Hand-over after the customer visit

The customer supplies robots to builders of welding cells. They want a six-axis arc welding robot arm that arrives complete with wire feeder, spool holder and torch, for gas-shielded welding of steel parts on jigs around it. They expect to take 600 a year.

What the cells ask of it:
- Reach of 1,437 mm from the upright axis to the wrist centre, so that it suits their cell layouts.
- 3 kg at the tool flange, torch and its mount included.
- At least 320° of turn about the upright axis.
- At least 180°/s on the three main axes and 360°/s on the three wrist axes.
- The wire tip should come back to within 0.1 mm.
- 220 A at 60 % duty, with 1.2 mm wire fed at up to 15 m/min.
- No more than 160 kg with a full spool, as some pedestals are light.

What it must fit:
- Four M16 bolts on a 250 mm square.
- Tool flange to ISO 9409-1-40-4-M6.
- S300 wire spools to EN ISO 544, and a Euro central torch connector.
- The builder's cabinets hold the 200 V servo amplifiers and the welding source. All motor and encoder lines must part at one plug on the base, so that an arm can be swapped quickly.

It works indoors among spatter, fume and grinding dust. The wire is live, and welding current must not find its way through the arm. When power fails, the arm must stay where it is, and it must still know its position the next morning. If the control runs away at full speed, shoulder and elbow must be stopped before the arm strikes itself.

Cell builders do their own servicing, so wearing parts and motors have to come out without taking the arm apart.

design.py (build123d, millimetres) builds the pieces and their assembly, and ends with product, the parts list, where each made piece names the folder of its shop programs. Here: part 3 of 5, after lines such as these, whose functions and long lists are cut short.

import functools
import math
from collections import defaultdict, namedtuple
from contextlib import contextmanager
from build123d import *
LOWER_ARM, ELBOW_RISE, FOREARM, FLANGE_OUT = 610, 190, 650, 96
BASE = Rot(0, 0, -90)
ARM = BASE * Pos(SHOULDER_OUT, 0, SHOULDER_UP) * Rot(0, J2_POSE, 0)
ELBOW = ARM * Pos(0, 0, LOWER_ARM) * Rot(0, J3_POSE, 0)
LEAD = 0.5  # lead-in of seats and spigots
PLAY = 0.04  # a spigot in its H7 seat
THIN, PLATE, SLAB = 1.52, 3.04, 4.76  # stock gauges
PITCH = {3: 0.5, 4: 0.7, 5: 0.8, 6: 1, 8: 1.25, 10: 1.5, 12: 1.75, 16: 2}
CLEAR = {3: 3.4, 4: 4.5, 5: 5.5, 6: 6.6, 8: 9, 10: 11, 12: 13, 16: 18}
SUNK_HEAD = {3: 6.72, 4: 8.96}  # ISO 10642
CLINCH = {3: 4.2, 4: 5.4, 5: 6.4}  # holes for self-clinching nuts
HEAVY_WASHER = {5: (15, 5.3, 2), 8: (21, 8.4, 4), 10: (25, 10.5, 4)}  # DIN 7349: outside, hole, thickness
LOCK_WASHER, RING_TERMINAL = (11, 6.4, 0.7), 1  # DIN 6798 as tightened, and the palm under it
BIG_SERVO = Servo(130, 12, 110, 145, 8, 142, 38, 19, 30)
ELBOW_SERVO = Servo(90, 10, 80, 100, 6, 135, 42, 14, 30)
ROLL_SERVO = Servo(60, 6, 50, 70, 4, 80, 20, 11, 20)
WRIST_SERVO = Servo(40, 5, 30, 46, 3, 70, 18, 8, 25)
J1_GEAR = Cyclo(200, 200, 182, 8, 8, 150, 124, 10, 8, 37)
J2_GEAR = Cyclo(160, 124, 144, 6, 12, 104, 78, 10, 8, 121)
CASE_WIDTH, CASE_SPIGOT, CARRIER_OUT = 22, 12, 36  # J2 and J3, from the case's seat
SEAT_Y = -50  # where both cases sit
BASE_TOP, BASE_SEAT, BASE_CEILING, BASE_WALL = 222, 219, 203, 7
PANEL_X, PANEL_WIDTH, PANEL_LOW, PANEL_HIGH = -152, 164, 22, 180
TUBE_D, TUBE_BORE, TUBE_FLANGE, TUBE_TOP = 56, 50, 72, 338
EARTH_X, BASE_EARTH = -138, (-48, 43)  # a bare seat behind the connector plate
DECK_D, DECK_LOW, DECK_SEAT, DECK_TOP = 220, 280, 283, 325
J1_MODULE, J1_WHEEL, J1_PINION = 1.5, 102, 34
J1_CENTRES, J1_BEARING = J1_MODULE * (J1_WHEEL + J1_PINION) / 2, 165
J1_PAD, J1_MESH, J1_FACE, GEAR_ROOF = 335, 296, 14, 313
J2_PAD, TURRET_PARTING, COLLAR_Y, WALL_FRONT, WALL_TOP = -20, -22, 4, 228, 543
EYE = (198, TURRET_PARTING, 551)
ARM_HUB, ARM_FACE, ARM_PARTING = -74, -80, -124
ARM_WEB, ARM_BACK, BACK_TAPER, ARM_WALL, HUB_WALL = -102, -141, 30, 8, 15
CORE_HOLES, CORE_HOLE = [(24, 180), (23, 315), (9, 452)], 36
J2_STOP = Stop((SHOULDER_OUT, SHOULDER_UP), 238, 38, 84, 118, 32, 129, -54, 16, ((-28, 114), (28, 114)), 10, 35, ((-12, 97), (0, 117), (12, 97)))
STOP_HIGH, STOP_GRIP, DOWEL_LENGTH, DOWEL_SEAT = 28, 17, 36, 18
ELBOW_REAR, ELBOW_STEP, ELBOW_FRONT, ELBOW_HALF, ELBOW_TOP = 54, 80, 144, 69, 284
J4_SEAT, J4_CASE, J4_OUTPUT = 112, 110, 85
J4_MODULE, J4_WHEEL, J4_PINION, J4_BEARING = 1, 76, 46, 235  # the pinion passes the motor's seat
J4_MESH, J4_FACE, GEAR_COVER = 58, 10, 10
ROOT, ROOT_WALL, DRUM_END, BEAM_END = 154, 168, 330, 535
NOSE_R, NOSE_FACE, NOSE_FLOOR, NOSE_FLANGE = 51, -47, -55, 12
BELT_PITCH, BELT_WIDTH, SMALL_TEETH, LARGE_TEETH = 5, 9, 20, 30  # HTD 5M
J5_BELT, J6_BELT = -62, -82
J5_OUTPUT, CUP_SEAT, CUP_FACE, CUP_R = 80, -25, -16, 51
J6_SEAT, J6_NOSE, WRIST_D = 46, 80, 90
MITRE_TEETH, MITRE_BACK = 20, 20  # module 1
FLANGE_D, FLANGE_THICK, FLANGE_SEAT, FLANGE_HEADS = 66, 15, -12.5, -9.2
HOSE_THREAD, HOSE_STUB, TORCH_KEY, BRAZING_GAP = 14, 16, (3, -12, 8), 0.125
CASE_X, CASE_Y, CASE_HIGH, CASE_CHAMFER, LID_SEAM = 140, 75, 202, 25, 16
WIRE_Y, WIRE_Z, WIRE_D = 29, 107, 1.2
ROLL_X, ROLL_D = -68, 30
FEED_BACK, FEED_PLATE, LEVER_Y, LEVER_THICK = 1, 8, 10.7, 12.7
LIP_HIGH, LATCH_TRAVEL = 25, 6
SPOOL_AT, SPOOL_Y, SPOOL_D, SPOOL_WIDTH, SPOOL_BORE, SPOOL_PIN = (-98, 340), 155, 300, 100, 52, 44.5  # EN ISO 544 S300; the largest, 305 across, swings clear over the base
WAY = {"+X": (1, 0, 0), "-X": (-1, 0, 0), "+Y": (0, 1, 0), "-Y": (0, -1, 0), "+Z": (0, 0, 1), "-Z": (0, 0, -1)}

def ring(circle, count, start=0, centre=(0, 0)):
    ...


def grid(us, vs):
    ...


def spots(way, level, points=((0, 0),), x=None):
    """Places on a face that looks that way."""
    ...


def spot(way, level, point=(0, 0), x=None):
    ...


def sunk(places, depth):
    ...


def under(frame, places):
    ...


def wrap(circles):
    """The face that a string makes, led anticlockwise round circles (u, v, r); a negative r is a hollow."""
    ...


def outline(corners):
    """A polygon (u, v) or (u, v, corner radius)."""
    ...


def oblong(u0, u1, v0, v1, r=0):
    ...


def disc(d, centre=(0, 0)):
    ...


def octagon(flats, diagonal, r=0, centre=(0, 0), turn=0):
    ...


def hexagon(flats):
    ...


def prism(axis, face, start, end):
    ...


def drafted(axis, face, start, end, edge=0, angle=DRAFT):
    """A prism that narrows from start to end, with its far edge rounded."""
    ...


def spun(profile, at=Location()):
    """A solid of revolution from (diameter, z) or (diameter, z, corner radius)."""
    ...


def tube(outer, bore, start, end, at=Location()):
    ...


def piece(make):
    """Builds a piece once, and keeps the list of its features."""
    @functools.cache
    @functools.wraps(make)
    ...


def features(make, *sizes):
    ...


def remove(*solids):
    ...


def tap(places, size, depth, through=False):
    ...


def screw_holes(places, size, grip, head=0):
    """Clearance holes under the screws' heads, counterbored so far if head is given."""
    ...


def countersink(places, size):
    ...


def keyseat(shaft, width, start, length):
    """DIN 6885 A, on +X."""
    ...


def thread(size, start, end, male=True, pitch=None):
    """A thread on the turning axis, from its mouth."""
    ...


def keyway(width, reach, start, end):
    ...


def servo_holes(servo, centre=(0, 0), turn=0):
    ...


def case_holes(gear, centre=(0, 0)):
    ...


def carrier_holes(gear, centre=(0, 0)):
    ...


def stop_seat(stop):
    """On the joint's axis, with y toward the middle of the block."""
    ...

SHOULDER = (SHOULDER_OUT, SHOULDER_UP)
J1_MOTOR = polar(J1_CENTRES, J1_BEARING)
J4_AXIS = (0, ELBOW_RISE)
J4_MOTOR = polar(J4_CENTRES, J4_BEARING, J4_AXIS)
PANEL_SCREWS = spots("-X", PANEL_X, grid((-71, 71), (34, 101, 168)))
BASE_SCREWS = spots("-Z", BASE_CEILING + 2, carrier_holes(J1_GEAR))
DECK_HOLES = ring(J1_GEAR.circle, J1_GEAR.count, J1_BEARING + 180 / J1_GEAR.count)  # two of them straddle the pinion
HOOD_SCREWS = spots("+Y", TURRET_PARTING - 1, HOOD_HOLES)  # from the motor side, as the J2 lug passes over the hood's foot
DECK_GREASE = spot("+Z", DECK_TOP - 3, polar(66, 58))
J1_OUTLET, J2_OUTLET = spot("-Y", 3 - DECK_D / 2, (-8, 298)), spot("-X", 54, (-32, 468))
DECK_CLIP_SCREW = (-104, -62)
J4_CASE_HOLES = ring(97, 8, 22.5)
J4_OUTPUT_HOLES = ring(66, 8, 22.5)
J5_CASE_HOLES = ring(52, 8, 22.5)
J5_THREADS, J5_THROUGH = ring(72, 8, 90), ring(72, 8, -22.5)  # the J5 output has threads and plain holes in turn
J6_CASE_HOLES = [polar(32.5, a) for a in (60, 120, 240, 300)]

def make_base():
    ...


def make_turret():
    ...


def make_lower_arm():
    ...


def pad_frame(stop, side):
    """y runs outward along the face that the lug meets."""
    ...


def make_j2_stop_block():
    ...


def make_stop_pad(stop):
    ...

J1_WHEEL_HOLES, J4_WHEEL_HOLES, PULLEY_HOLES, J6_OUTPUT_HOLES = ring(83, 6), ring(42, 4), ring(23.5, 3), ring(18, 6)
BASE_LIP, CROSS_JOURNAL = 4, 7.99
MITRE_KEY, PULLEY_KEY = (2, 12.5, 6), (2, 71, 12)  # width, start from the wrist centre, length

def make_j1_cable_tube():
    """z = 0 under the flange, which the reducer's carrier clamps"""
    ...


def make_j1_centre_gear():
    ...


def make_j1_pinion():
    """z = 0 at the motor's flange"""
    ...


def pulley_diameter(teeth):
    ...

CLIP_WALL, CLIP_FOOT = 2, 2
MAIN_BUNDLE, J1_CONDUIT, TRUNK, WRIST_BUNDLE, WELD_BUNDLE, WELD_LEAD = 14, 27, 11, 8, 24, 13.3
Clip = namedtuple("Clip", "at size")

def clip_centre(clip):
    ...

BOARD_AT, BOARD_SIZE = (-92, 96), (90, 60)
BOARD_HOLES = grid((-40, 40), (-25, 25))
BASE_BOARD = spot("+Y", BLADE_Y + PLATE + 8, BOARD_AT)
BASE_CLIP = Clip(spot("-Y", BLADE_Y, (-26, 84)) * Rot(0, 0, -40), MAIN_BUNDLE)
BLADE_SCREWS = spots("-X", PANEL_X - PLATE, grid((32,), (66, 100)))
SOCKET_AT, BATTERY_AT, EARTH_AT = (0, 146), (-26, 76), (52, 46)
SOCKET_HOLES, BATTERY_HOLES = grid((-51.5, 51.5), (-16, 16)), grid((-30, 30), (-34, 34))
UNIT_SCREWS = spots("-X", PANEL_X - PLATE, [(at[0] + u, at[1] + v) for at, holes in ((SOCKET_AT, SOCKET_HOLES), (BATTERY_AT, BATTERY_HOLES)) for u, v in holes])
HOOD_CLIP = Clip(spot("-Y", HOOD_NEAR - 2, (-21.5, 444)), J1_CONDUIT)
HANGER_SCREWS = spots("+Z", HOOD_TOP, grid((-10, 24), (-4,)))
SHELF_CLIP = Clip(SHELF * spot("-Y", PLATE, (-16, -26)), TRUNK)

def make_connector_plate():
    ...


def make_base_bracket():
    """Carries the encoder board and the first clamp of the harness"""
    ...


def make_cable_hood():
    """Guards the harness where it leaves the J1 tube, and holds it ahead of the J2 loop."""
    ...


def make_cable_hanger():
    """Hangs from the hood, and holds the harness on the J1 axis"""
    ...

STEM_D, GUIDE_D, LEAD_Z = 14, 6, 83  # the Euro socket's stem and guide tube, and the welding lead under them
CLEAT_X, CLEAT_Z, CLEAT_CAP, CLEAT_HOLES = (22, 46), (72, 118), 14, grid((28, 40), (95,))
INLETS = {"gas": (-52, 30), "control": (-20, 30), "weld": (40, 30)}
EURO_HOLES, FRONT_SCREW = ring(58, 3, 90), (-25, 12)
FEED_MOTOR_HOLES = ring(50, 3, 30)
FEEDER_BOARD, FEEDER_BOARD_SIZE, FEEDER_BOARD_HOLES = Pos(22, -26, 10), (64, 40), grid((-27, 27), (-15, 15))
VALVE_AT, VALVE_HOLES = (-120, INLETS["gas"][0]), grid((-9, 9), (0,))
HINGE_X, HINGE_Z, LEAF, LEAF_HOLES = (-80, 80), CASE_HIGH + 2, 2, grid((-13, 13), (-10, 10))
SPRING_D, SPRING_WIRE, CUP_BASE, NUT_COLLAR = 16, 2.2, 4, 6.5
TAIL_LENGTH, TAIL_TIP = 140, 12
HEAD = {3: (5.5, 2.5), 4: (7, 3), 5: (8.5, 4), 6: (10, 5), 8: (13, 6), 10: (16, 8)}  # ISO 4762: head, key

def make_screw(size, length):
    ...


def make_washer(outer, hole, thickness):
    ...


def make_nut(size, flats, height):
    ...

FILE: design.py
@piece
def make_dowel(d, length):
    with BuildPart() as part:
        add(spun([(0, 0), (0.8 * d, 0), (d, 0.1 * d), (d, length - 0.1 * d), (0.8 * d, length), (0, length)]))
    return part.part


@piece
def make_key(width, length):
    """DIN 6885 A, along Z, its underside on x = 0."""
    with BuildPart() as part:
        add(prism("X", wrap([(0, width / 2, width / 2), (0, length - width / 2, width / 2)]), 0, width))
    return part.part


@piece
def make_o_ring(hole, cord):
    with BuildPart() as part:
        Torus((hole + cord) / 2, cord / 2)
    return part.part


@piece
def make_lip_seal(shaft, outer, width):
    with BuildPart() as part:
        add(spun([(shaft + 2, 0), (outer, 0), (outer, width), (outer - 3, width), (outer - 3, 1.5), (shaft + 4, 1.5), (shaft + 2, width - 0.5), (shaft - 0.3, width - 1), (shaft - 0.3, width - 2)]))
    return part.part


@piece
def make_gland(g):
    with BuildPart() as part:
        add(spun([(g.lead, -9), (g.size - 1, -9), (g.size, -8.5), (g.size, 7), (g.flats - 1, 7), (g.flats - 1, g.flats + 3, 4), (g.lead, g.flats + 3)]))
        add([prism("Z", (hexagon(g.flats) - disc(g.size - 2)).face(), *span) for span in ((0, 4), (8, g.flats - 4))])
        thread(g.size, 0, -9, pitch=1.5)
    return part.part


@piece
def make_gland_nut(g):
    with BuildPart() as part:
        add(make_nut(g.size, g.nut, 6))
        thread(g.size, 0, 6, male=False, pitch=1.5)
    return part.part


@piece
def make_clinch_nut(size):
    d, height = {3: (6.3, 1.5), 4: (7.9, 2), 5: (8.7, 2)}[size]
    with BuildPart() as part:
        add(spun([(size, -0.9), (CLINCH[size], -0.9), (CLINCH[size], 0), (d, 0), (d, height), (size, height)]))
    return part.part


@piece
def make_knurled_nut():
    with BuildPart() as part:
        add(spun([(5, 0), (10, 0), (10, NUT_COLLAR), (20, NUT_COLLAR), (20, NUT_COLLAR + 5), (5, NUT_COLLAR + 5)]))
    return part.part


@piece
def make_brake_nut():
    with BuildPart() as part:
        add(make_nut(10, 16, 8.4))
        add(spun([(10, 8.4), (15, 8.4), (12.8, 11.4), (10, 11.4)]))
    return part.part


@piece
def make_shoulder_screw():
    """z = 0 under the shoulder."""
    with BuildPart() as part:
        add(spun([(0, -9.5), (4, -9.5), (5, -9), (5, 0), (5.98, 0), (5.98, 16), (10, 16), (10, 20.5, 0.5), (0, 20.5)]))
        remove(prism("Z", hexagon(3), 18, 20.5))
        thread(5, 0, -9.5)
    return part.part


@piece
def make_sunk_screw(size, length):
    with BuildPart() as part:
        add(spun([(0, -length), (0.8 * size, -length), (size, 0.1 * size - length), (size, (size - SUNK_HEAD[size]) / 2), (SUNK_HEAD[size], 0), (0, 0)]))
        remove(prism("Z", hexagon((size + 1) / 2), -0.44 * size, 0))
    return part.part


@piece
def make_grooved_pin(d, length):
    with BuildPart() as part:
        add(make_dowel(d, length))
        remove(*(tube(0.8, 0, 0, length / 2, Pos(*p)) for p in ring(d, 3, 30)))
    return part.part


BUSH_NOSE, BUSH_LIP = 20, 6


@piece
def make_cable_bush(seat, hole):
    """A cone that plugs a bore, and closes round the cable at its nose only"""
    with BuildPart() as part:
        add(spun([(seat - 3, -5.5), (seat, -5.5), (seat, 0), (seat + 6, 0), (seat + 6, 2), (hole + 5, BUSH_NOSE), (hole, BUSH_NOSE), (hole, BUSH_NOSE - BUSH_LIP), (seat - 3, 0)]))
    return part.part


@piece
def make_grease_plug():
    with BuildPart() as part:
        add(spun([(0, -7), (7, -7), (8, -6.5), (8, 0), (13, 0), (13, 2.5), (12, 3), (0, 3)]))
        remove(prism("Z", hexagon(4), -1, 3))
        thread(8, 0, -7)
    return part.part


@piece
def make_core_plug():
    with BuildPart() as part:
        add(spun([(0, -9), (CORE_HOLE + 0.09, -9, 2), (CORE_HOLE + 0.09, -1), (CORE_HOLE - 2, -1), (CORE_HOLE - 2, -8, 1), (0, -8)]))
    return part.part


@piece
def make_eyebolt():
    with BuildPart() as part:
        add(spun([(0, -17), (9, -17), (10, -16.5), (10, 0), (25, 0), (24, 4), (14, 9), (0, 9)]))
        with Locations(Pos(0, 0, 23) * Rot(0, 0, -50) * Rot(90, 0, 0)):
            Torus(17.5, 5)
        thread(10, 0, -17)
    return part.part


@piece
def make_clip(size):
    """A rubber-lined P-clip, DIN 3016; the cable runs along Y."""
    r = size / 2 + CLIP_WALL
    with BuildPart() as part:
        add(prism("Y", disc(2 * r, (r + 6, r)), -6, 6))
        add(prism("Z", outline([(-6, -6, 5), (r + 7, -6), (r + 7, 6), (-6, 6, 5)]), 0, CLIP_FOOT))
        remove(prism("Y", disc(size, (r + 6, r + 0.01)), -6, 6), tube(CLEAR[5], 0, 0, CLIP_FOOT))
    return part.part


@piece
def make_board_spacer():
    with BuildPart() as part:
        add(prism("Z", hexagon(5.5), 0, 8))
        add(tube(3, 0, -4, 0))
        thread(3, 0, -4)
        tap(spots("+Z", 8), 3, 6, through=True)
    return part.part


# ================================================================ servo motors: flange on z = 0, shaft along +Z
KEYS = {19: (6, 20), 14: (5, 20), 11: (4, 12), 8: (2, 12)}  # by shaft: width, length
END_SCREWS = {19: 6, 14: 5, 11: 4}
PLUGS = {  # power and encoder socket: mouth, way out, diameter if it is round and sealed, kind
    BIG_SERVO: (((80, -16, -105), "-Y", 22, "M17 6"), ((76, -14, -150), "-Y", 16, "M12 8")),
    ELBOW_SERVO: (((58, -18, -108), "+Z", 22, "M17 6"), ((54, 10, -138), "+Z", 16, "M12 8")),
    ROLL_SERVO: (((42, 11, -32), "-Z", 16, "M12 power 6"), ((42, -11, -32), "-Z", 16, "M12 8")),
    WRIST_SERVO: (((26, -8, -24), "-Z", 0, "Micro-Fit 2x3"), ((26, 6, -24), "-Z", 0, "JST GH 6")),  # latched, under the forearm's cover
}


def key_place(shaft):
    return Pos(shaft / 2 - 0.6 * KEYS[shaft][0], 0, 7)


def o_ring_groove(hole, cord, at):
    remove(tube(hole + 2.7 * cord, hole - 0.1 * cord, -0.78 * cord, 0, at))


def socket(mouth, way, d, inner):
    """A right-angle receptacle on its foot."""
    at = Plane(mouth, (1, 0, 0), WAY[way]).location
    add(spun([(0, -d - 8), (d, -d - 8, d / 3), (d, 0), (0, 0)], at))
    add(at * prism("X", oblong(-d / 2 + 2, d / 2 - 2, -d - 3, -5, 2), 0, inner - mouth[0]))


@piece
def make_servo(s):
    """Stator, brake and case."""
    with BuildPart() as part:
        add(prism("Z", octagon(s.square, s.circle + 2 * s.screw + 1, 1), -s.flange, 0))
        add(prism("Z", octagon(s.square, s.circle - HEAD[s.screw][0] - 2, 2), -s.length, -s.flange))
        add(spun([(0, 0), (s.spigot - PLAY, 0), (s.spigot - PLAY, 2.3), (s.spigot - 1, 2.8), (0, 2.8)]))
        for mouth, way, d, _ in PLUGS[s]:
            if not d:
                add(prism("Z", oblong(8, mouth[0] + 6, -s.square / 3, s.square / 3, 2), mouth[2], -s.flange - 6))
            elif mouth[2] > -s.length:
                socket(mouth, way, d, s.square / 2 - 6)
        if s in (BIG_SERVO, ELBOW_SERVO):
            o_ring_groove(s.spigot + 1, 1.5, Pos())
        remove(spun([(0, 3), (s.shaft + 6.06, 3), (s.shaft + 6.06, -s.flange - 5), (s.square / 2 + 1, -s.flange - 5), (s.square / 2 + 1, 12 - s.length), (s.shaft + 0.06, 12 - s.length), (s.shaft + 0.06, -s.length), (0, -s.length)]))
        screw_holes(spots("-Z", -s.flange, servo_holes(s)), s.screw, s.flange)
    return part.part

@piece
def make_rotor(s):
    shoulder = 6 if s.shaft in END_SCREWS else 2
    with BuildPart() as part:
        add(spun([(0, s.shaft_length), (s.shaft - 1, s.shaft_length), (s.shaft - 0.02, s.shaft_length - LEAD), (s.shaft - 0.02, shoulder), (s.shaft + 6, shoulder), (s.shaft + 6, -s.flange - 5.1),
                  (s.square / 2, -s.flange - 5.1), (s.square / 2, 12.1 - s.length), (s.shaft, 12.1 - s.length), (s.shaft, -s.length - 6), (0, -s.length - 6)]))
        remove(key_place(s.shaft) * make_key(*KEYS[s.shaft]))
        if s.shaft in END_SCREWS:
            tap(spots("+Z", s.shaft_length), end_screw(s), 2 * end_screw(s) + 2)
    return part.part


def end_screw(s):
    return END_SCREWS[s.shaft]


@piece
def make_encoder(s):
    flats, plate = (0.72 * s.square, 10) if s is BIG_SERVO else (0.9 * s.square, 0.2 * s.cap)
    top = -s.length - s.cap
    with BuildPart() as part:
        add(drafted("Z", octagon(s.square, s.circle - HEAD[s.screw][0] - 2, 4), -s.length, -s.length - plate, 1.5))
        add(drafted("Z", octagon(flats, 1.06 * flats, 0.13 * flats), -s.length - 1, top, 0.04 * flats, 7))
        mouth, way, d, _ = PLUGS[s][1]
        if mouth[2] < -s.length:
            socket(mouth, way, d, flats / 2 - 8)
            remove(prism("Z", oblong(-s.square, s.square / 2, -s.square, s.square), -s.length, 0))
            remove(prism("Z", oblong(-2, 20, -24, 24, 2), top, top + 0.6))
            for u, v in ring(min(flats + 4, 0.76 * s.circle), 4, 45):
                remove(tube(11, 0, top, -s.length - plate - 6, Pos(u, v)))
                add(tube(11, 0, -s.length - plate - 6, -s.length - 2, Pos(u * 0.96, v * 0.96)))
                add(spot("-Z", -s.length - plate - 6, (u * 0.98, v * 0.98)) * make_screw(4, 4))
        remove(tube(0.6 * flats, 0, top + 5, -s.length))
    return part.part


# ================================================================ reducers: z = 0 on the case's seat, or on the carrier's for J1
def race(d, start, end, rib, gap=0):
    """The line between a reducer's fixed and turning parts, with the rib of its main bearing."""
    middle, half = (start + end) / 2, (end - start) / 6 + gap / 2
    return [(d + gap, start), (d + gap, middle - half), (d + 2 * rib + gap, middle - half), (d + 2 * rib + gap, middle + half), (d + gap, middle + half), (d + gap, end)]


RUN = 0.08
J1_HEIGHT, J1_INPUT_TOP, J1_HEADS = DECK_SEAT - BASE_SEAT, J1_MESH - BASE_SEAT, 14.5
DECK_SCREWS = spots("-Z", J1_HEADS, DECK_HOLES)


@piece
def make_j1_case():
    d = J1_GEAR.outer - PLAY
    with BuildPart() as part:
        add(spun([*race(J1_GEAR.carrier, 6, J1_HEIGHT, 5, RUN), (d - 1, J1_HEIGHT), (d, J1_HEIGHT - LEAD), (d, 24), (d - 4, 22), (d - 4, 18), (d, 16), (d, 6.5), (d - 1, 6)]))
        screw_holes(DECK_SCREWS, J1_GEAR.screw, J1_HEIGHT - J1_HEADS, head=J1_HEADS - 6)
        o_ring_groove(165, 2, Pos(0, 0, J1_HEIGHT))
    return part.part


@piece
def make_j1_carrier():
    with BuildPart() as part:
        add(spun([(J1_GEAR.carrier - 1, 0), (J1_GEAR.carrier - PLAY, LEAD), (J1_GEAR.carrier - PLAY, 5), *race(J1_GEAR.carrier, 6, J1_HEIGHT, 5), *race(96, 14, J1_HEIGHT, 2, RUN)[::-1], (TUBE_D + 1, 14), (TUBE_D + 1, 0)]))
        tap(spots("-Z", 0, carrier_holes(J1_GEAR)), J1_GEAR.carrier_screw, 19)
        o_ring_groove(62, 2, Rot(180, 0, 0))
    return part.part


@piece
def make_j1_input():
    with BuildPart() as part:
        add(spun([*race(96, 15, J1_HEIGHT - 1, 2)[:-1], (96, J1_INPUT_TOP), (68 - PLAY, J1_INPUT_TOP), (68 - PLAY, J1_INPUT_TOP + 7.5), (67, J1_INPUT_TOP + 8), (TUBE_D + 4, J1_INPUT_TOP + 8), (TUBE_D + 4, 15)]))
        tap(spots("+Z", J1_INPUT_TOP, J1_WHEEL_HOLES), 5, 14)
    return part.part


@piece
def make_cyclo_case(g):
    with BuildPart() as part:
        add(spun([*race(g.carrier, -CASE_SPIGOT, CASE_WIDTH, 3, RUN), (g.outer - 2, CASE_WIDTH), (g.outer, CASE_WIDTH - 1), (g.outer, 0), (g.spigot - PLAY, 0), (g.spigot - PLAY, 1 - CASE_SPIGOT), (g.spigot - 2, -CASE_SPIGOT)]))
        screw_holes(spots("+Z", CASE_WIDTH - g.screw - 0.5, case_holes(g)), g.screw, CASE_WIDTH - g.screw - 0.5, head=g.screw + 0.5)
        o_ring_groove(g.spigot + 2, 2, Rot(180, 0, 0))
    return part.part


@piece
def make_cyclo_carrier(g):
    with BuildPart() as part:
        add(spun([*race(g.carrier, -CASE_SPIGOT, CASE_WIDTH, 3), (g.carrier - PLAY, CASE_WIDTH + 1), (g.carrier - PLAY, CARRIER_OUT - LEAD), (g.carrier - 1, CARRIER_OUT), (20, CARRIER_OUT), (20, 6), (36, 6), (36, -CASE_SPIGOT)]))
        tap(spots("+Z", CARRIER_OUT, carrier_holes(g)), g.carrier_screw, 17)
        o_ring_groove(36, 2, Pos(0, 0, CARRIER_OUT))
    return part.part


@piece
def make_input_gear(s):
    """z = 0 at the motor's flange."""
    with BuildPart() as part:
        add(spun([(s.shaft + 1, 6.5), (s.shaft + 13, 6.5), (s.shaft + 13, s.shaft_length + 0.5), (18, s.shaft_length + 0.5), (18, 52), (0, 52), (0, s.shaft_length), (s.shaft, s.shaft_length), (s.shaft, 7)]))
        keyway(KEYS[s.shaft][0], s.shaft / 2 + 0.46 * KEYS[s.shaft][0], 6.5, s.shaft_length - 1)
        screw_holes(spots("+Z", 52), end_screw(s), 52 - s.shaft_length)
    return part.part


@piece
def make_j4_case():
    with BuildPart() as part:
        add(spun([*race(J4_OUTPUT, 4, 26, 2, RUN), (J4_CASE - PLAY, 26), (J4_CASE - PLAY, LEAD), (J4_CASE - 1, 0), (80, 0), (80, -14), *race(50, -14, 4, 2, RUN)]))
        screw_holes(spots("+Z", 26, J4_CASE_HOLES), 4, 26)
    return part.part


@piece
def make_j4_output():
    end = ROOT + 2 - J4_SEAT
    with BuildPart() as part:
        add(spun([*race(J4_OUTPUT, 4.5, 25.5, 2), (J4_OUTPUT - PLAY, 27), (J4_OUTPUT - PLAY, end - LEAD), (J4_OUTPUT - 1, end), (28, end), (28, 26), (51, 26), (51, 4.5)]))
        tap(spots("+Z", end, J4_OUTPUT_HOLES), 5, 10)
    return part.part


@piece
def make_j4_wave_generator():
    seat = J4_MESH + J4_FACE - J4_SEAT
    with BuildPart() as part:
        add(spun([(31, seat - 8), (32 - PLAY, seat - 7.5), (32 - PLAY, seat), (50, seat), *race(50, -14, 4, 2)[1:-1], (50, 25), (27, 25), (27, seat - 8)]))
        tap(spots("-Z", seat, J4_WHEEL_HOLES), 3, 8)
    return part.part


J5_WIDTH, J5_BACK = CUP_SEAT - NOSE_FACE, 8.5


@piece
def make_j5_case():
    with BuildPart() as part:
        add(spun([(39, -5), (40 - PLAY, -4.5), (40 - PLAY, 0), (62, 0), *race(62, 9, 18, 1.5)[1:], *race(30, -5, 18, 1.5, RUN)[::-1]]))
        tap(spots("-Z", 0, J5_CASE_HOLES), 3, 8)
    return part.part


@piece
def make_j5_output():
    with BuildPart() as part:
        add(spun([*race(62, J5_BACK, 18.5, 1.5, RUN), (13.5, 18.5), (13.5, J5_WIDTH), (J5_OUTPUT - 1, J5_WIDTH), (J5_OUTPUT - PLAY, J5_WIDTH - LEAD), (J5_OUTPUT - PLAY, J5_BACK)]))
        tap(spots("+Z", J5_WIDTH, J5_THREADS), 4, 8)
        screw_holes(spots("-Z", J5_BACK, J5_THROUGH), 4, J5_WIDTH - J5_BACK)
    return part.part


@piece
def make_j5_wave_generator():
    end = J5_BELT + 3 - NOSE_FACE
    with BuildPart() as part:
        add(spun([(29, end), (30 - PLAY, end + LEAD), (30 - PLAY, -6), *race(30, -5, 18, 1.5), (13.5, 18), (13.5, end + 6), (16, end + 6), (16, end)]))  # the outer bearing of the cross shaft floats in this bore
        tap(spots("-Z", end, PULLEY_HOLES), 3, 8)
    return part.part


@piece
def make_j6_case():
    with BuildPart() as part:
        add(spun([(37, -4), (38 - PLAY, -3.5), (38 - PLAY, 0), (72 - PLAY, 0), (72 - PLAY, 6.5), (71, 7), (52, 7), (52, 33), *race(31, 15, 33, 3, RUN)[::-1], *race(10.5, -4, 15, 4, RUN)[::-1]]))
        screw_holes(spots("+Z", 7, J6_CASE_HOLES), 4, 7)
    return part.part


@piece
def make_j6_output():
    end = FLANGE_OUT + FLANGE_SEAT - J6_SEAT
    with BuildPart() as part:
        add(spun([(0, 15.5), *race(31, 15.5, 32.5, 3), (31 - PLAY, 33.5), (31 - PLAY, end - LEAD), (30, end), (0, end)]))
        tap(spots("+Z", end, J6_OUTPUT_HOLES), 3, 8)
    return part.part


@piece
def make_j6_wave_generator():
    shoulder, end = MITRE_BACK - J6_SEAT, 8 - J6_SEAT
    with BuildPart() as part:
        add(spun([(0, end), (7, end), (7.99, end + LEAD), (7.99, shoulder), (10.5, shoulder), *race(10.5, -4, 15, 4)[1:], (0, 15)]))
        width, start, length = MITRE_KEY
        keyseat(8, width, start - J6_SEAT, length)
    return part.part


MITRE_SET = spot("-X", -7, (0, -15.5))


@piece
def make_mitre_gear():
    """Module 1; the cones meet at the origin."""
    cone, thin = MITRE_TEETH / math.sqrt(2), 0.72
    flank = [(0.84, -1.5), (0.84, -0.6), (0.7, 0), (0.5, 0.5), (0.27, 0.95)]
    heel = Plane((MITRE_TEETH / 2, 0, -MITRE_TEETH / 2), (0, 1, 0), (1, 0, -1))
    points = [heel.from_local_coords(p) for p in flank + [(-u, v) for u, v in flank[::-1]]]
    tooth = Solid.make_loft([Wire.make_polygon([p * f for p in points]) for f in (0.999, thin + 0.001)], True)
    root, back = (cone - 1.25) / math.sqrt(2), (cone + 1.25) / math.sqrt(2)
    with BuildPart() as part:
        add(spun([(8, -MITRE_BACK), (10.5, -MITRE_BACK), (10.5, -18.5), (14, -18.5), (14, 7 - MITRE_TEETH), (2 * root, -back), (2 * root * thin, -back * thin), (8, -back * thin - 0.5)]))
        add([Rot(0, 0, 360 * (k + 0.25) / MITRE_TEETH) * tooth for k in range(MITRE_TEETH)])
        keyway(2, 5, -MITRE_BACK, 0)
        tap([MITRE_SET], 3, 3.5, through=True)
    return part.part


@piece
def make_belt(centres, small, large):
    """The land line of a toothed belt, its teeth not drawn"""
    loop = lambda grow: wrap([(0, 0, pulley_diameter(small) / 2 + grow), (centres, 0, pulley_diameter(large) / 2 + grow)])
    with BuildPart() as part:
        add(prism("Z", (loop(1.7) - loop(0)).face(), -BELT_WIDTH / 2, BELT_WIDTH / 2))
    return part.part


# ================================================================ electrical and welding units
CELL_PLACES = grid((-8, 8), (-8, 8))
LID_HOLES = grid((-28, 28), (0,))


@piece
def make_main_socket():
    """A bulkhead housing of size 16 B with its insert; z = 0 on the plate"""
    with BuildPart() as part:
        add(prism("Z", oblong(-56.5, 56.5, -21.5, 21.5, 4), 0, 4))
        add(prism("Z", oblong(-46.5, 46.5, -21, 21, 5), 4, 28))
        add(prism("Z", oblong(-40.5, 40.5, -17, 17, 2), -10, 0))
        remove(prism("Z", oblong(-42, 42, -17, 17, 3), 16, 28))
        for side in (-1, 1):
            add([tube(6, 0, 20, 26, spot("+Y" if side > 0 else "-Y", 0, (u, 17))) for u in (-30, 30)])
        remove(*(tube(2.5, 0, 10, 16, Pos(u, v)) for u, v in grid(range(-33, 34, 6), (-12.5, -7.5, -2.5, 2.5, 7.5, 12.5))))
        screw_holes(spots("+Z", 4, SOCKET_HOLES), 4, 4)
    return part.part


@piece
def make_battery_box():
    with BuildPart() as part:
        add(prism("Z", oblong(-36, 36, -40, 40, 4), 0, 4))
        add(prism("Z", oblong(-34, 34, -27, 27, 4), 4, 10))
        add(prism("Z", oblong(-20, 20, -20, 20, 4), -44, 0))
        remove(*(tube(14.7, 0, 10 - 50.3, 10, Pos(*p)) for p in CELL_PLACES))
        screw_holes(spots("+Z", 4, BATTERY_HOLES), 4, 4)
        tap(spots("+Z", 10, LID_HOLES), 4, 9, through=True)
    return part.part


@piece
def make_battery_lid():
    with BuildPart() as part:
        add(drafted("Z", oblong(-34, 34, -27, 27, 4), 10, 13, 1))
        screw_holes(spots("+Z", 13, LID_HOLES), 4, 3)
    return part.part


@piece
def make_cell():
    with BuildPart() as part:
        add(spun([(0, 0), (13.5, 0), (14.3, 0.5), (14.3, 48.6), (13.5, 49.1), (5.1, 49.1), (5.1, 50.3), (0, 50.3)]))
    return part.part


FEED_SHAFT = WIRE_Y - FEED_BACK


@piece
def make_feed_motor():
    """A worm gear motor; z = 0 on its face"""
    with BuildPart() as part:
        add(prism("Z", oblong(-36, 36, -44, 34, 14), -44, 0))
        add(spun([(0, 20), (58, 20), (58, 150, 6), (0, 150)], spot("+X", 0, (-22, -33))))
        add(tube(22 - PLAY, 0, 0, FEED_PLATE + 1))
        add(spun([(0, 148), (42, 148), (42, 176, 3), (0, 176)], spot("+X", 0, (-22, -33))))  # tachogenerator
        add(prism("X", oblong(-6, 6, -39, -27, 1), 153, 173))
        remove(spun([(0, -36), *race(14, -36, 10, 12, RUN), (0, 10)]))
        tap(spots("+Z", 0, [(u, -v) for u, v in FEED_MOTOR_HOLES]), 5, 10)
    return part.part


@piece
def make_feed_shaft():
    with BuildPart() as part:
        add(spun([(0, -35), *race(14, -35, 9, 12)[:-1], (14, FEED_SHAFT - 5), (9.98, FEED_SHAFT - 5), (9.98, FEED_SHAFT + 4), (9, FEED_SHAFT + 4.5), (0, FEED_SHAFT + 4.5)]))
        remove(Pos(3.2, 0, FEED_SHAFT - 4.5) * make_key(3, 8))
        tap(spots("+Z", FEED_SHAFT + 4.5), 4, 10)
    return part.part


@piece
def make_gas_valve():
    """z = 0 on the case's floor"""
    with BuildPart() as part:
        add(prism("Z", oblong(-16, 16, -12, 12, 3), 0, 38))
        add(prism("Z", oblong(-12, 12, -11, 11, 3), 38, 52))
        add(tube(12, 0, -26, 26, spot("+X", 0, (0, INLETS["gas"][1] - THIN))))
        remove(tube(4, 0, -26, 26, spot("+X", 0, (0, INLETS["gas"][1] - THIN))))
        tap(spots("-Z", 0, VALVE_HOLES), 4, 9)
    return part.part


LUG_PALM, LUG_BARREL, LUG_LENGTH = 1.8, 14.6, 34
EURO_TERMINAL, EURO_GAS = (0, LEAD_Z - WIRE_Z + LUG_BARREL / 2, -44), (-18, 0, -26)
LUG_WASHER, LUG_SPRING = (16, 8.4, 1.6), (18, 8.4, 2)  # ISO 7089, and DIN 6796 pressed flat


@piece
def make_euro_socket():
    """Euro central connector; z = 0 on the case's front."""
    with BuildPart() as part:
        add(spun([(22, -6), (39, -6), (39, 0), (70, 0), (70, 9, 3), (50, 10), (46, 22), (40, 22), (40, 36), (22, 36)]))
        screw_holes(spots("+Z", 6, EURO_HOLES), 3, 6, head=4)
        thread(40, 36, 22, pitch=2)
    return part.part


@piece
def make_euro_core():
    """Brass body with stem, current terminal, gas nipple and guide tube"""
    with BuildPart() as part:
        stem = CLEAT_X[0] - CASE_X
        add(spun([(0, 36), (22, 36), (22, -58), (STEM_D, -58), (STEM_D, stem), (GUIDE_D, stem - 4), (GUIDE_D, ROLL_X + 20 - CASE_X), (3.5, ROLL_X + 13 - CASE_X), (0, ROLL_X + 13 - CASE_X)]))
        add(prism("Y", disc(18, EURO_TERMINAL[::2]), 0, EURO_TERMINAL[1]))
        tap([spot("-Y", EURO_TERMINAL[1], EURO_TERMINAL[::2])], 8, 13, through=True)
        add(tube(8, 0, EURO_GAS[0], 0, spot("+X", 0, EURO_GAS[1:])))
        remove(tube(2, 0, -220, 36), tube(3, 0, EURO_GAS[0], 0, spot("+X", 0, EURO_GAS[1:])))
    return part.part


@piece
def make_cable_lug():
    """As crimped, with the strands in its barrel; z = 0 under the palm, and the lead leaves along X."""
    with BuildPart() as part:
        add(prism("Z", (wrap([(0, 0, 9), (17, 0, 5)]) - disc(8.4)).face(), 0, LUG_PALM))
        add(tube(LUG_BARREL, 0, 18, LUG_LENGTH, spot("+X", 0, (0, LUG_BARREL / 2 + 0.1))))
    return part.part


@piece
def make_euro_plug():
    with BuildPart() as part:
        add(spun([(40, 24), (50, 24, 2), (52, 52, 3), (42, 56), (48, 72, 8), (42, 180, 8), (36, 184), (36, 228, 2), (2, 228), (2, 36), (40, 36)]))
        remove(*(tube(5, 0, 28, 58, Pos(*p)) for p in ring(54, 12)))
        thread(40, 24, 36, male=False, pitch=2)
    return part.part


HOSE_BARB = [(26, 1.5), (26, 20), (18, 20), (18, 32), (25, 32), (18, 44), (6.5, 44)]


@piece
def make_hose_nut():
    """z = 0 on the torch's bush, which it does not touch"""
    with BuildPart() as part:
        add(spun([(HOSE_THREAD, 1.5), *HOSE_BARB, (6.5, HOSE_STUB), (HOSE_THREAD, HOSE_STUB)]))
        thread(HOSE_THREAD, 1.5, HOSE_STUB, male=False, pitch=1)
    return part.part


@piece
def make_hose_boot():
    with BuildPart() as part:
        ribs = [(d, 128 + 5 * k + z) for k in range(10) for d, z in ((32, 0), (32, 1.5), (36, 2), (36, 4.5))]
        add(spun([*HOSE_BARB[::-1], (17, 1.5), (17, 0), (35, 0), (35, 20), (39, 20), (40, 126), *ribs, (6.5, ribs[-1][1])]))
    return part.part


@piece
def make_hose_ferrule():
    """The dead grip of the hose nut, drawn tight by a screw through its lug."""
    with BuildPart() as part:
        add(spun([(35, 0), (38, 0, 1), (38, 20, 1), (35, 20)]))
        add(prism("Y", oblong(18, 27, 2, 15, 1.5), -4, 4))
        add(spot("-Y", -4, (23, 8.5)) * make_screw(3, 8))
    return part.part


@piece
def make_contact_tip():
    with BuildPart() as part:
        add(spun([(1.4, -8), (5, -8), (6, -7.5), (6, 0), (8, 0), (8, 18), (4.5, 26), (1.4, 26)]))
        thread(6, 0, -8)
    return part.part


@piece
def make_hinge_leaf(fixed):
    """A butt hinge about X; the fixed leaf has the pin."""
    along = spot("+X", 0)
    with BuildPart() as part:
        add(prism("Z", oblong(-20, 20, *((-17, -3) if fixed else (3, 17))), -LEAF, 0))
        for start, end in ((-20, -8.1), (8.1, 20)) if fixed else ((-8, 8),):
            add(tube(4.6, 0, start, end, along))
            add(prism("Z", oblong(start, end, 0, -4 if fixed else 4), -LEAF, 0))
        add(tube(2 if fixed else 2.08, 0, -20, 20, along), mode=Mode.ADD if fixed else Mode.SUBTRACT)
        holes = spots("+Z", 0, [p for p in LEAF_HOLES if (p[1] < 0) == fixed])
        screw_holes(holes, 3, LEAF)
        countersink(holes, 3)
    return part.part


@piece
def make_latch_frame():
    """A snap-in slam latch; z = 0 on the lid, and the bolt shoots along Y."""
    with BuildPart() as part:
        add(drafted("Z", oblong(-15, 15, -23, 23, 2), 0, 2, 0.8))
        add(prism("Z", oblong(-11.8, 11.8, -19.8, 19.8, 1.5), -11, 0))
        add([prism("Y", outline([(s * 11, -THIN), (s * 12.7, -THIN), (s * 11, -8)]), -8, 8) for s in (-1, 1)])
        remove(prism("Z", oblong(-10.3, 10.3, -18.3, 18.3), -9.5, 0.5), prism("Z", oblong(-9, 9, -17, 17, 1), 0, 2), prism("Z", oblong(-7.1, 7.1, 0, 21), -9.5, -3.7))
    return part.part


@piece
def make_latch_bolt():
    tip = 19.8 + LATCH_TRAVEL
    with BuildPart() as part:
        add(prism("Z", oblong(-10.2, 10.2, LATCH_TRAVEL - 18.3, 18.3), -9.4, 0.4))
        add(prism("X", outline([(18, -3.8), (tip, -3.8), (tip, -4.6), (tip - 4.8, -9.4), (18, -9.4)]), -7, 7))
        remove(prism("Z", oblong(-8.7, 8.7, LATCH_TRAVEL - 16.3, 16.3, 1), -8, 1))
    return part.part


@piece
def make_inlet_tube():
    """Leads the wire from the spool into the conduit; z = 0 at the end that screws on."""
    with BuildPart() as part:
        add(spun([(12, 0), (16, 0, 1), (16, 40), (12, 50), (12, TAIL_LENGTH), (7, TAIL_LENGTH), (7, TAIL_LENGTH - 10), (5, TAIL_LENGTH - 10), (5, 10), (12, 10)]))
        thread(12, 0, 10, male=False, pitch=1)
    return part.part


@piece
def make_inlet_tip():
    """Bell-mouthed, for wire from either flange of the spool."""
    end = TAIL_LENGTH + TAIL_TIP
    with BuildPart() as part:
        add(spun([(3, TAIL_LENGTH - 10), (7, TAIL_LENGTH - 10), (7, TAIL_LENGTH), (9, TAIL_LENGTH), (8, end, 0.3), (7, end), (3, end - 3, 6)]))
    return part.part


@piece
def make_spool():
    w, barrel = SPOOL_WIDTH, 170
    with BuildPart() as part:
        half = [(SPOOL_BORE, 0), (110, 0), (110, 3), (SPOOL_D - 8, 3), (SPOOL_D - 8, 0), (SPOOL_D, 0), (SPOOL_D, 5.5), (barrel, 5.5)]
        add(spun([*half, (barrel, w - 5.5), (SPOOL_D, w - 5.5), (SPOOL_D, w), (SPOOL_D - 8, w), (SPOOL_D - 8, w - 3), (barrel - 10, w - 3), (barrel - 10, w), (barrel - 16, w),
                  (barrel - 8, 8), (SPOOL_BORE + 8, 8), (SPOOL_BORE + 8, w - 10), (SPOOL_BORE, w - 10)]))
        for start, end in ((0.5, 3), (w - 3, w - 0.5)):
            add([Rot(0, 0, 10 * k) * prism("Z", oblong(barrel / 2 - 6, SPOOL_D / 2 - 3, -1.2, 1.2), start, end) for k in range(36)])
        add([Rot(0, 0, 30 + 60 * k) * prism("Z", oblong(SPOOL_BORE / 2 + 2, barrel / 2 - 3, -1.5, 1.5), 7, w - 14) for k in range(6)])
        remove(tube(10, 0, 0, 9, Pos(SPOOL_PIN, 0)))
    return part.part


@piece
def make_wire_coil():
    with BuildPart() as part:
        add(spun([(170, 5.5), (208, 5.5), (212, SPOOL_WIDTH / 2, 300), (208, SPOOL_WIDTH - 5.5), (170, SPOOL_WIDTH - 5.5)]))
    return part.part


def bare_board(size, holes):
    add(prism("Z", oblong(-size[0] / 2, size[0] / 2, -size[1] / 2, size[1] / 2), 0, 1.6))
    remove(*(tube(3.2, 0, 0, 1.6, Pos(*p)) for p in holes))


@piece
def make_encoder_board():
    with BuildPart() as part:
        bare_board(BOARD_SIZE, BOARD_HOLES)
    return part.part


@piece
def make_feeder_board():
    with BuildPart() as part:
        bare_board(FEEDER_BOARD_SIZE, FEEDER_BOARD_HOLES)
    return part.part


# ================================================================ bill of materials
YELLOW, RED, GREY, CHARCOAL, DARK = "#e9cb0c paint", "#b8232b paint", "#46484c paint", "#232528 paint", "black paint"
CAST, ALLOY, MILD, FOLDING, TURNING, GEAR_STEEL = "aluminium A356", "aluminium 6061-T6", "mild steel S235", "aluminium 5052-H32", "free-cutting steel 11SMnPb30", "case-hardening steel 16MnCr5"
BRASS, ACETAL, PHENOLIC = "brass C360", "acetal (POM)", "phenolic laminate"
PIECES, SHAPES = {}, {}


def made(name, make, material, finish, **more):
    PIECES[name] = {"folder": make.__name__[5:], "material": material, "finish": finish, **more}
    SHAPES[name] = (make,)
    return name


def bought(name, sold_as, shape, finish=None, grams=None, material="steel", **more):
    PIECES[name] = {"bought": sold_as, **({"finish": finish} if finish else {}), **({"grams": grams, "material": material} if grams else {}), **more}
    SHAPES[name] = shape if isinstance(shape, tuple) else (shape,)
    return name


def threads_of(name):
    found = []
    for cut in features(*SHAPES[name]):
        if cut.kind == "tap":
            found += [{"male": False, "d": cut.d, "pitch": PITCH[cut.d], "from": point(at), "to": point(at, 0, 0, -cut.depth)} for at in cut.places]
        elif cut.kind == "thread":
            found.append({"male": cut.more["male"], "d": cut.d, "pitch": cut.more["pitch"], "from": [0, 0, cut.more["start"]], "to": [0, 0, cut.more["end"]]})
    return {"threads": found} if found else {}


# ================================================================ assembly, step by step
# Screws and nuts go in with medium threadlocker, but for the tension nut, the brake nut and those of electrical terminals, which have spring or lock washers.
# Flange sealant shuts the joints of the J4 and wrist grease rooms; it is listed as no join
PLACES, BODIES, JOINS, STEPS = defaultdict(list), defaultdict(list), [], [[]]


def point(at, *offset):
    return [round(v, 3) for v in (at * Pos(*offset)).position]


def way(at, *direction):
    return [round(v, 6) for v in (at * Pos(*(direction or (0, 0, 1)))).position - at.position]


def copy(name, body, at):
    PLACES[name].append(at)
    BODIES[body].append(f"{name}-{len(PLACES[name])}")
    return BODIES[body][-1]


def copies(name):
    make, *sizes = SHAPES[name]
    return [at * make(*sizes) for at in PLACES[name]]


def put(names, side=None, travel=0, **how):
    STEPS[-1].append({"put": list(names), **({"from": side, "travel": travel} if travel else {}), **how})


def fit(name, body, at, travel=0, side=(0, 0, 1), join=None, **how):
    """Puts one copy in its place, coming from that side of its own frame."""
    new = copy(name, body, at)
    put([new], way(at, *side), travel, **how)
    if join:
        JOINS.append([new, *join])
    return new


def fit_all(name, body, places, travel, side=(0, 0, 1), join=None, then=None):
    new = [copy(name, body, at) for at in places]
    if then:
        put(new, path=[way(places[0], *(travel * v for v in side)), *then])
    else:
        put(new, way(places[0], *side), travel)
    JOINS.extend([each, *join] for each in new if join)
    return new


def screws(size, length, body, frame, places, deep=2, then=None):
    """deep: how far their heads lie below the open; then: the way in through an opening at the side."""
    name = bought(f"Screw M{size}x{length}", f"ISO4762 M{size}x{length}", (make_screw, size, length), "blackened steel")
    return fit_all(name, body, under(frame, places), length + deep, then=then)


@contextmanager
def group(name, side=None, travel=0, **how):
    """What is built aside, and then put in as one."""
    STEPS.append([])
    yield
    steps = STEPS.pop()
    STEPS[-1].append({"group": name, "steps": steps})
    put(["@" + name], side, travel, **how)


BACK = (0, 0, -1)
CLIPS = {}


def o_ring(hole, cord, body, face, side=(0, 0, 1)):
    fit(bought(f"O ring {hole}x{cord:g}", f"ORING {hole}x{cord:g}", (make_o_ring, hole, cord)), body, face * Pos(0, 0, -0.39 * cord), 30, side)


def lip_seal(shaft, outer, width, body, at, side, housing):
    name = bought(f"Lip seal {shaft}", f"radial shaft seal {shaft}x{outer}x{width} FKM", (make_lip_seal, shaft, outer, width), "black rubber", outer // 4, "rubber FKM")
    fit(name, body, at, 50, side, (housing, "press"))


def cable_bush(name, seat, hole, body, at, housing):
    part = bought(name, f"conical cable grommet, {hole} mm in a bore of {seat:g}", (make_cable_bush, seat, hole), "black rubber", round(seat / 3), "rubber NBR")
    CLIPS[name] = {"by": fit(part, body, at, 8, join=(housing, "press")), "at": point(at, 0, 0, BUSH_NOSE - BUSH_LIP / 2), "along": way(at)}


def grease_plugs(body, places):
    fit_all(bought("Grease plug", "screw plug M8 with hexagon socket and captive seal", make_grease_plug, "blackened steel", 5), body, places, 12)


def end_stop(axis, make, stop, body, frame, casting):
    seat = frame * stop_seat(stop)
    dowels(stop.dowel, DOWEL_LENGTH, body, under(seat, spots("+Z", -DOWEL_SEAT, stop.dowels)), casting)
    with group(f"{axis} stop", way(seat), 30):
        block = fit(made(f"{axis} stop block", make, "steel C45", "blackened steel"), body, seat)
        size = (stop.outer - stop.inner, STOP_HIGH + stop.top - SEAT_Y, stop.pad)
        pad = bought(f"{axis} stop pad", "urethane buffer pad {} x {} x {}, 55 Shore D".format(*size), (make_stop_pad, stop), "black plastic", round(math.prod(size) * 0.0012), "TPU")
        for side in (1, -1):
            fit(pad, body, seat * pad_frame(stop, side) * Pos(side * stop.pad / 2, 0), 10, (-side, 0, 0), (block, "glue"))
    screws(stop.screw, stop.length, body, seat, spots("+Z", STOP_GRIP, stop.screws))


def dowels(d, length, body, places, seat, side=(0, 0, 1)):
    fit_all(bought(f"Dowel {d}x{length}", f"ISO2338 {d}x{length}", (make_dowel, d, length)), body, places, length, side, (seat, "press"))


def clinch_nuts(size, body, sheet, frame, places, gauge=PLATE, then=None):
    """places: on the face of the sheet where the screws enter; the nuts sit behind it."""
    name = bought(f"Clinch nut M{size}", f"CLINCH M{size}", (make_clinch_nut, size))
    fit_all(name, body, [frame * at * spot("-Z", -gauge) for at in places], 5, join=(sheet, "press"), then=then)


def key(width, length, body, at, join=None):
    fit(bought(f"Key {width}x{length}", f"parallel key DIN 6885 A {width}x{width}x{length}", (make_key, width, length), "steel", round(width * width * length * 0.0074, 1)), body, at, 10, (1, 0, 0), join)


def shaft_key(body, frame, shaft, width, start, length, join=None):
    key(width, length, body, frame * Pos(shaft / 2 - 0.6 * width, 0, start), join)


def cable_clip(name, body, frame, clip, length=8, **how):
    part = bought(f"Cable clip {clip.size}", f"rubber-lined P-clip DIN 3016, {clip.size} mm", (make_clip, clip.size), "black rubber", clip.size)
    CLIPS[name] = {"by": fit(part, body, frame * clip.at, 8, **how), "at": point(frame * clip_centre(clip)), "along": way(frame * clip.at, 0, 1, 0)}
    screws(5, length, body, frame, sunk([clip.at], -CLIP_FOOT))


SERVOS = {  # name, rating, grams of case, rotor and encoder
    BIG_SERVO: ("Large", "AC servo motor 200 V 1.2 kW 4 N m 4500 rpm, 24 V brake, absolute encoder", 7000, 2200, 350),
    ELBOW_SERVO: ("J3", "AC servo motor 200 V 0.5 kW 1.9 N m 4000 rpm, 24 V brake, absolute encoder", 2700, 900, 250),
    ROLL_SERVO: ("J4", "AC servo motor 200 V 0.2 kW 0.64 N m 6000 rpm, 24 V brake, absolute encoder", 1000, 300, 80),
    WRIST_SERVO: ("Wrist", "AC servo motor 200 V 0.1 kW 0.32 N m 6000 rpm, 24 V brake, absolute encoder", 440, 130, 40),
}
MOTORS = {}


def servo(axis, s, body, at, turn=0):
    """Fits a motor with its key; gives the rotor's frame."""
    name, sold_as, case, rotor, encoder = SERVOS[s]
    shaft = at * Rot(0, 0, turn)
    parts = [copy(bought(f"{name} motor stator", sold_as, (make_servo, s), DARK, case), body, at),
             copy(bought(f"{name} motor rotor", sold_as, (make_rotor, s), "steel", rotor), f"{axis} rotor", shaft),
             copy(bought(f"{name} motor encoder", sold_as, (make_encoder, s), "#c41e34 plastic", encoder, "PBT-GF30"), body, at)]
    put(parts)
    key(*KEYS[s.shaft], f"{axis} rotor", shaft * key_place(s.shaft))
    MOTORS[axis] = (s, at, parts)
    return shaft


def servo_screws(axis, body, length):
    s, at, _ = MOTORS[axis]
    screws(s.screw, length, body, at, spots("-Z", -s.flange, servo_holes(s)), s.length + s.cap)


def pinion(axis, name, make, shaft, washer):
    s = MOTORS[axis][0]
    size, seat = end_screw(s), s.shaft_length + 1
    fit(made(name, make, GEAR_STEEL, "steel"), f"{axis} rotor", shaft, 40)
    fit(bought(f"End washer M{size}", f"shaft end washer {washer[1]:g}x{washer[0]}x{washer[2]:g}", (make_washer, *washer), "steel", size - 2), f"{axis} rotor", shaft * Pos(0, 0, seat), 20)
    screws(size, 2 * size + 2 * (size < 5), f"{axis} rotor", shaft, spots("+Z", seat + washer[2]))


def board(name, make, body, at, holes, then=None):
    fit_all(made(name, make, "FR4", "green plastic"), body, [at], 20, then=then)
    screws(3, 6, body, at, spots("+Z", 1.6, holes), then=then)


# ---------------------------------------------------------------- base and J1
J1_UNIT = BASE * Pos(0, 0, BASE_SEAT)
J1_INPUT = J1_UNIT * Rot(0, 0, J1_BEARING + 180 / J1_WHEEL)
J1_SERVO = BASE * Pos(*J1_MOTOR, J1_PAD) * Rot(0, 0, J1_BEARING) * Rot(180, 0, 0)
MAIN_SOCKET, BATTERY_BOX = (BASE * spot("-X", PANEL_X - PLATE, at) for at in (SOCKET_AT, BATTERY_AT))


def lock_washer(at, side=(0, 0, 1)):
    fit(bought("Lock washer M6", "serrated lock washer DIN 6798 A for M6", (make_washer, *LOCK_WASHER), "zinc steel", 0.4, "spring steel"), "base", at, 15, side)

def assemble_base():
    fit(made("Base", make_base, "cast iron", GREY), "base", BASE)
    seat = BASE * spot("-X", EARTH_X - RING_TERMINAL, BASE_EARTH)
    with group("earth screw", way(seat), 40):
        CLIPS["base earth"] = screws(6, 12, "base", seat, [Pos(0, 0, LOCK_WASHER[2])])[0]
        lock_washer(seat, BACK)
    fit(made("J1 cable tube", make_j1_cable_tube, "steel C45", "blackened steel"), "base", J1_UNIT * Pos(0, 0, -BASE_LIP), 30)
    o_ring(62, 2, "base", J1_UNIT * Rot(180, 0, 0), BACK)
    with group("turret with reducer", [0, 0, 1], 130):
        unit = f"hollow cycloidal reducer size 35C, {J1_GEAR.ratio}:1, 343 N m, with main bearings and seal"
        put([copy(bought("J1 reducer carrier", unit, make_j1_carrier, "steel", 5400), "base", J1_UNIT),
             copy(bought("J1 reducer case", unit, make_j1_case, DARK, 5400), "turret", J1_UNIT),
             copy(bought("J1 reducer input", unit, make_j1_input, "steel", 1600), "J1 input", J1_INPUT)])
        wheel = J1_INPUT * Pos(0, 0, J1_INPUT_TOP)
        fit(made("J1 centre gear", make_j1_centre_gear, GEAR_STEEL, "steel"), "J1 input", wheel, 50)
        screws(5, 20, "J1 input", wheel, spots("+Z", J1_FACE - 5.5, J1_WHEEL_HOLES))
        o_ring(165, 2, "turret", J1_UNIT * Pos(0, 0, J1_HEIGHT))
        with group("turret with seal", [0, 0, 1], 70):
            turret = fit(made("Turret", make_turret, CAST, YELLOW), "turret", BASE)
            lip_seal(TUBE_D, 70, 8, "turret", BASE * spot("-Z", GEAR_ROOF + 8), (0, 0, 1), turret)
        screws(8, 65, "turret", J1_UNIT, DECK_SCREWS)
    screws(10, 30, "base", BASE, BASE_SCREWS)  # through the open foot, on the assembly stand
    cable_bush("J1 tube boot", TUBE_BORE, J1_CONDUIT, "base", BASE * Pos(0, 0, TUBE_TOP), "J1 cable tube-1")  # the conduit turns in its greased lip
    for port in (DECK_GREASE, J1_OUTLET, J2_OUTLET):
        grease_plugs("turret", [BASE * port])
    end_stop("J2", make_j2_stop_block, J2_STOP, "turret", BASE, turret)
    fit(bought("Eyebolt", "eyebolt M10 DIN 580", make_eyebolt, "zinc steel", 70), "turret", BASE * Pos(*EYE), 15)
    o_ring(BIG_SERVO.spigot + 1, 1.5, "turret", J1_SERVO, BACK)
    with group("J1 motor", [0, 0, 1], 60):
        pinion("J1", "J1 pinion", make_j1_pinion, servo("J1", BIG_SERVO, "turret", J1_SERVO), (24, 6.4, 3))
    servo_screws("J1", "turret", 25)
    with group("cable hood", [0, 0, 1], 220):
        clinch_nuts(5, "turret", fit(made("Cable hood", make_cable_hood, MILD, YELLOW), "turret", BASE), BASE, [SHELF_CLIP.at])
        with group("cable hanger", way(BASE, 0, 1, 0), 40):
            hanger = fit(made("Cable hanger", make_cable_hanger, MILD, YELLOW), "turret", BASE)
            for places in (sunk(HANGER_SCREWS, PLATE), [HOOD_CLIP.at]):
                clinch_nuts(5, "turret", hanger, BASE, places)
        screws(5, 10, "turret", BASE, HANGER_SCREWS)
        cable_clip("shelf", "turret", BASE, SHELF_CLIP)
    screws(5, 30, "turret", BASE, HOOD_SCREWS)
    cable_clip("deck", "turret", BASE, Clip(spot("+Z", J1_PAD, DECK_CLIP_SCREW) * Rot(0, 0, -110), WELD_BUNDLE), 12)


def assemble_connector_plate():
    with group("connector plate", way(BASE, -1, 0, 0), 170):
        clinch_nuts(4, "base", fit(made("Connector plate", make_connector_plate, MILD, GREY), "base", BASE), BASE, UNIT_SCREWS)
        with group("base bracket", way(BASE, 1, 0, 0), 20):
            bracket = fit(made("Base bracket", make_base_bracket, MILD, "zinc steel"), "base", BASE)
            for places in (sunk(BLADE_SCREWS, PLATE), [BASE_CLIP.at]):
                clinch_nuts(5, "base", bracket, BASE, places)
        screws(5, 10, "base", BASE, BLADE_SCREWS)
        fit_all(bought("Board spacer", "hexagon spacer M3x8 male-female", make_board_spacer, "brass", 2, "brass"), "base", under(BASE * BASE_BOARD, spots("+Z", -8, BOARD_HOLES)), 8)
        board("Encoder board", make_encoder_board, "base", BASE * BASE_BOARD, BOARD_HOLES)
        cable_clip("base", "base", BASE, BASE_CLIP)
        fit(bought("Main socket", "heavy-duty bulkhead connector 16 B, 72 poles, 250 V 10 A", make_main_socket, "grey paint", 260, "aluminium"), "base", MAIN_SOCKET, 20)
        screws(4, 10, "base", MAIN_SOCKET, spots("+Z", 4, SOCKET_HOLES))
        fit(bought("Battery box", "panel battery box for 4 AA cells in series, 6 V", make_battery_box, "black plastic", 70, "ABS"), "base", BATTERY_BOX, 50)
        screws(4, 10, "base", BATTERY_BOX, spots("+Z", 4, BATTERY_HOLES))
        cells = [Pos(u, v, 10 - 50.3) if u == v else spot("-Z", 10, (u, v)) for u, v in CELL_PLACES]
        put([copy(bought("Cell", "CELL AA", make_cell), "base", at) for at in under(BATTERY_BOX, cells)], way(BATTERY_BOX), 55)
        fit(bought("Battery lid", "lid with contacts for a panel battery box", make_battery_lid, "black plastic", 12, "ABS"), "base", BATTERY_BOX, 10)
        screws(4, 10, "base", BATTERY_BOX, spots("+Z", 13, LID_HOLES))
        CLIPS["earth"] = screws(6, 16, "base", BASE, spots("-X", PANEL_X - PLATE, [EARTH_AT]))[0]
        lock_washer(BASE * spot("+X", PANEL_X + RING_TERMINAL, EARTH_AT))
        fit(bought("Nut M6", "ISO4032 M6", (make_nut, 6, 10, 5.2)), "base", BASE * spot("+X", PANEL_X + RING_TERMINAL + LOCK_WASHER[2], EARTH_AT), 15)
    screws(5, 12, "base", BASE, sunk(PANEL_SCREWS, -PLATE))
    # Closed last, through the hood's window: while it is open, the arch above it pays out the length that lets the plate stand off
    cable_clip("hood", "turret", BASE, HOOD_CLIP, path=[way(BASE, 6, -8, 0), way(BASE, 0, -160, 0)])


# ---------------------------------------------------------------- J2, J3 and the lower arm
def cyclo_joint(axis, g, s, body, seat, carrier, motor, sold_as, grams, lengths):
    """A coaxial drive: the reducer on one side of a wall, the motor on the other."""
    o_ring(g.spigot + 2, 2, body, seat * Rot(180, 0, 0), BACK)
    put([copy(bought(f"{axis} reducer case", sold_as, (make_cyclo_case, g), DARK, grams[0]), body, seat),
         copy(bought(f"{axis} reducer carrier", sold_as, (make_cyclo_carrier, g), "steel", grams[1]), "lower arm", carrier),
         copy(bought(f"{axis} reducer input gear", sold_as, (make_input_gear, s), "steel", grams[2]), f"{axis} rotor", motor)], way(seat), 40)
    screws(g.screw, 30, body, seat, spots("+Z", CASE_WIDTH - g.screw - 0.5, case_holes(g)))
    o_ring(s.spigot + 1, 1.5, body, motor, BACK)
    with group(f"{axis} motor", way(motor, *BACK), 160):
        servo(axis, s, body, motor)
    servo_screws(axis, body, lengths[0])
    screws(end_screw(s), lengths[1], f"{axis} rotor", motor, spots("+Z", 52))
    o_ring(36, 2, "lower arm", carrier * Pos(0, 0, CARRIER_OUT))


def carrier_screws(g, height):
    """Hardened washers spread the full preload over the casting."""
    size, places = g.carrier_screw, spots("-Y", ARM_WEB, carrier_holes(g, (0, height)))
    washer = bought(f"Heavy washer M{size}", f"hardened washer DIN 7349 for M{size}", (make_washer, *HEAVY_WASHER[size]), "blackened steel", size + 2)
    fit_all(washer, "lower arm", under(ARM, places), 45)
    screws(size, 35, "lower arm", ARM, sunk(places, -HEAVY_WASHER[size][2]))


def assemble_shoulder():
    cyclo_joint("J2", J2_GEAR, BIG_SERVO, "turret", BASE * spot("-Y", SEAT_Y, SHOULDER), ARM * spot("-Y", SEAT_Y), BASE * spot("-Y", J2_PAD, SHOULDER, "-Z"),
                f"cycloidal reducer size 42N, {J2_GEAR.ratio}:1, 412 N m, with main bearings and seal", (2900, 3200, 150), (25, 30))
    arm = fit(made("Lower arm", make_lower_arm, CAST, YELLOW), "lower arm", ARM, 20, (0, -1, 0))
    carrier_screws(J2_GEAR, 0)
    plug = bought("Core plug", f"core plug DIN 443, {CORE_HOLE} mm", make_core_plug, "#6f6d3c paint", 14)
    fit_all(plug, "lower arm", under(ARM, spots("+Y", ARM_FACE, CORE_HOLES)), 15, join=(arm, "press"))


# ---------------------------------------------------------------- elbow with J4
J4_UNIT = ELBOW * spot("+X", J4_SEAT, J4_AXIS)
J4_INPUT = J4_UNIT * Rot(0, 0, J4_BEARING + 180 / J4_WHEEL)
J4_SERVO = ELBOW * spot("+X", ELBOW_REAR - GEAR_COVER, J4_MOTOR)
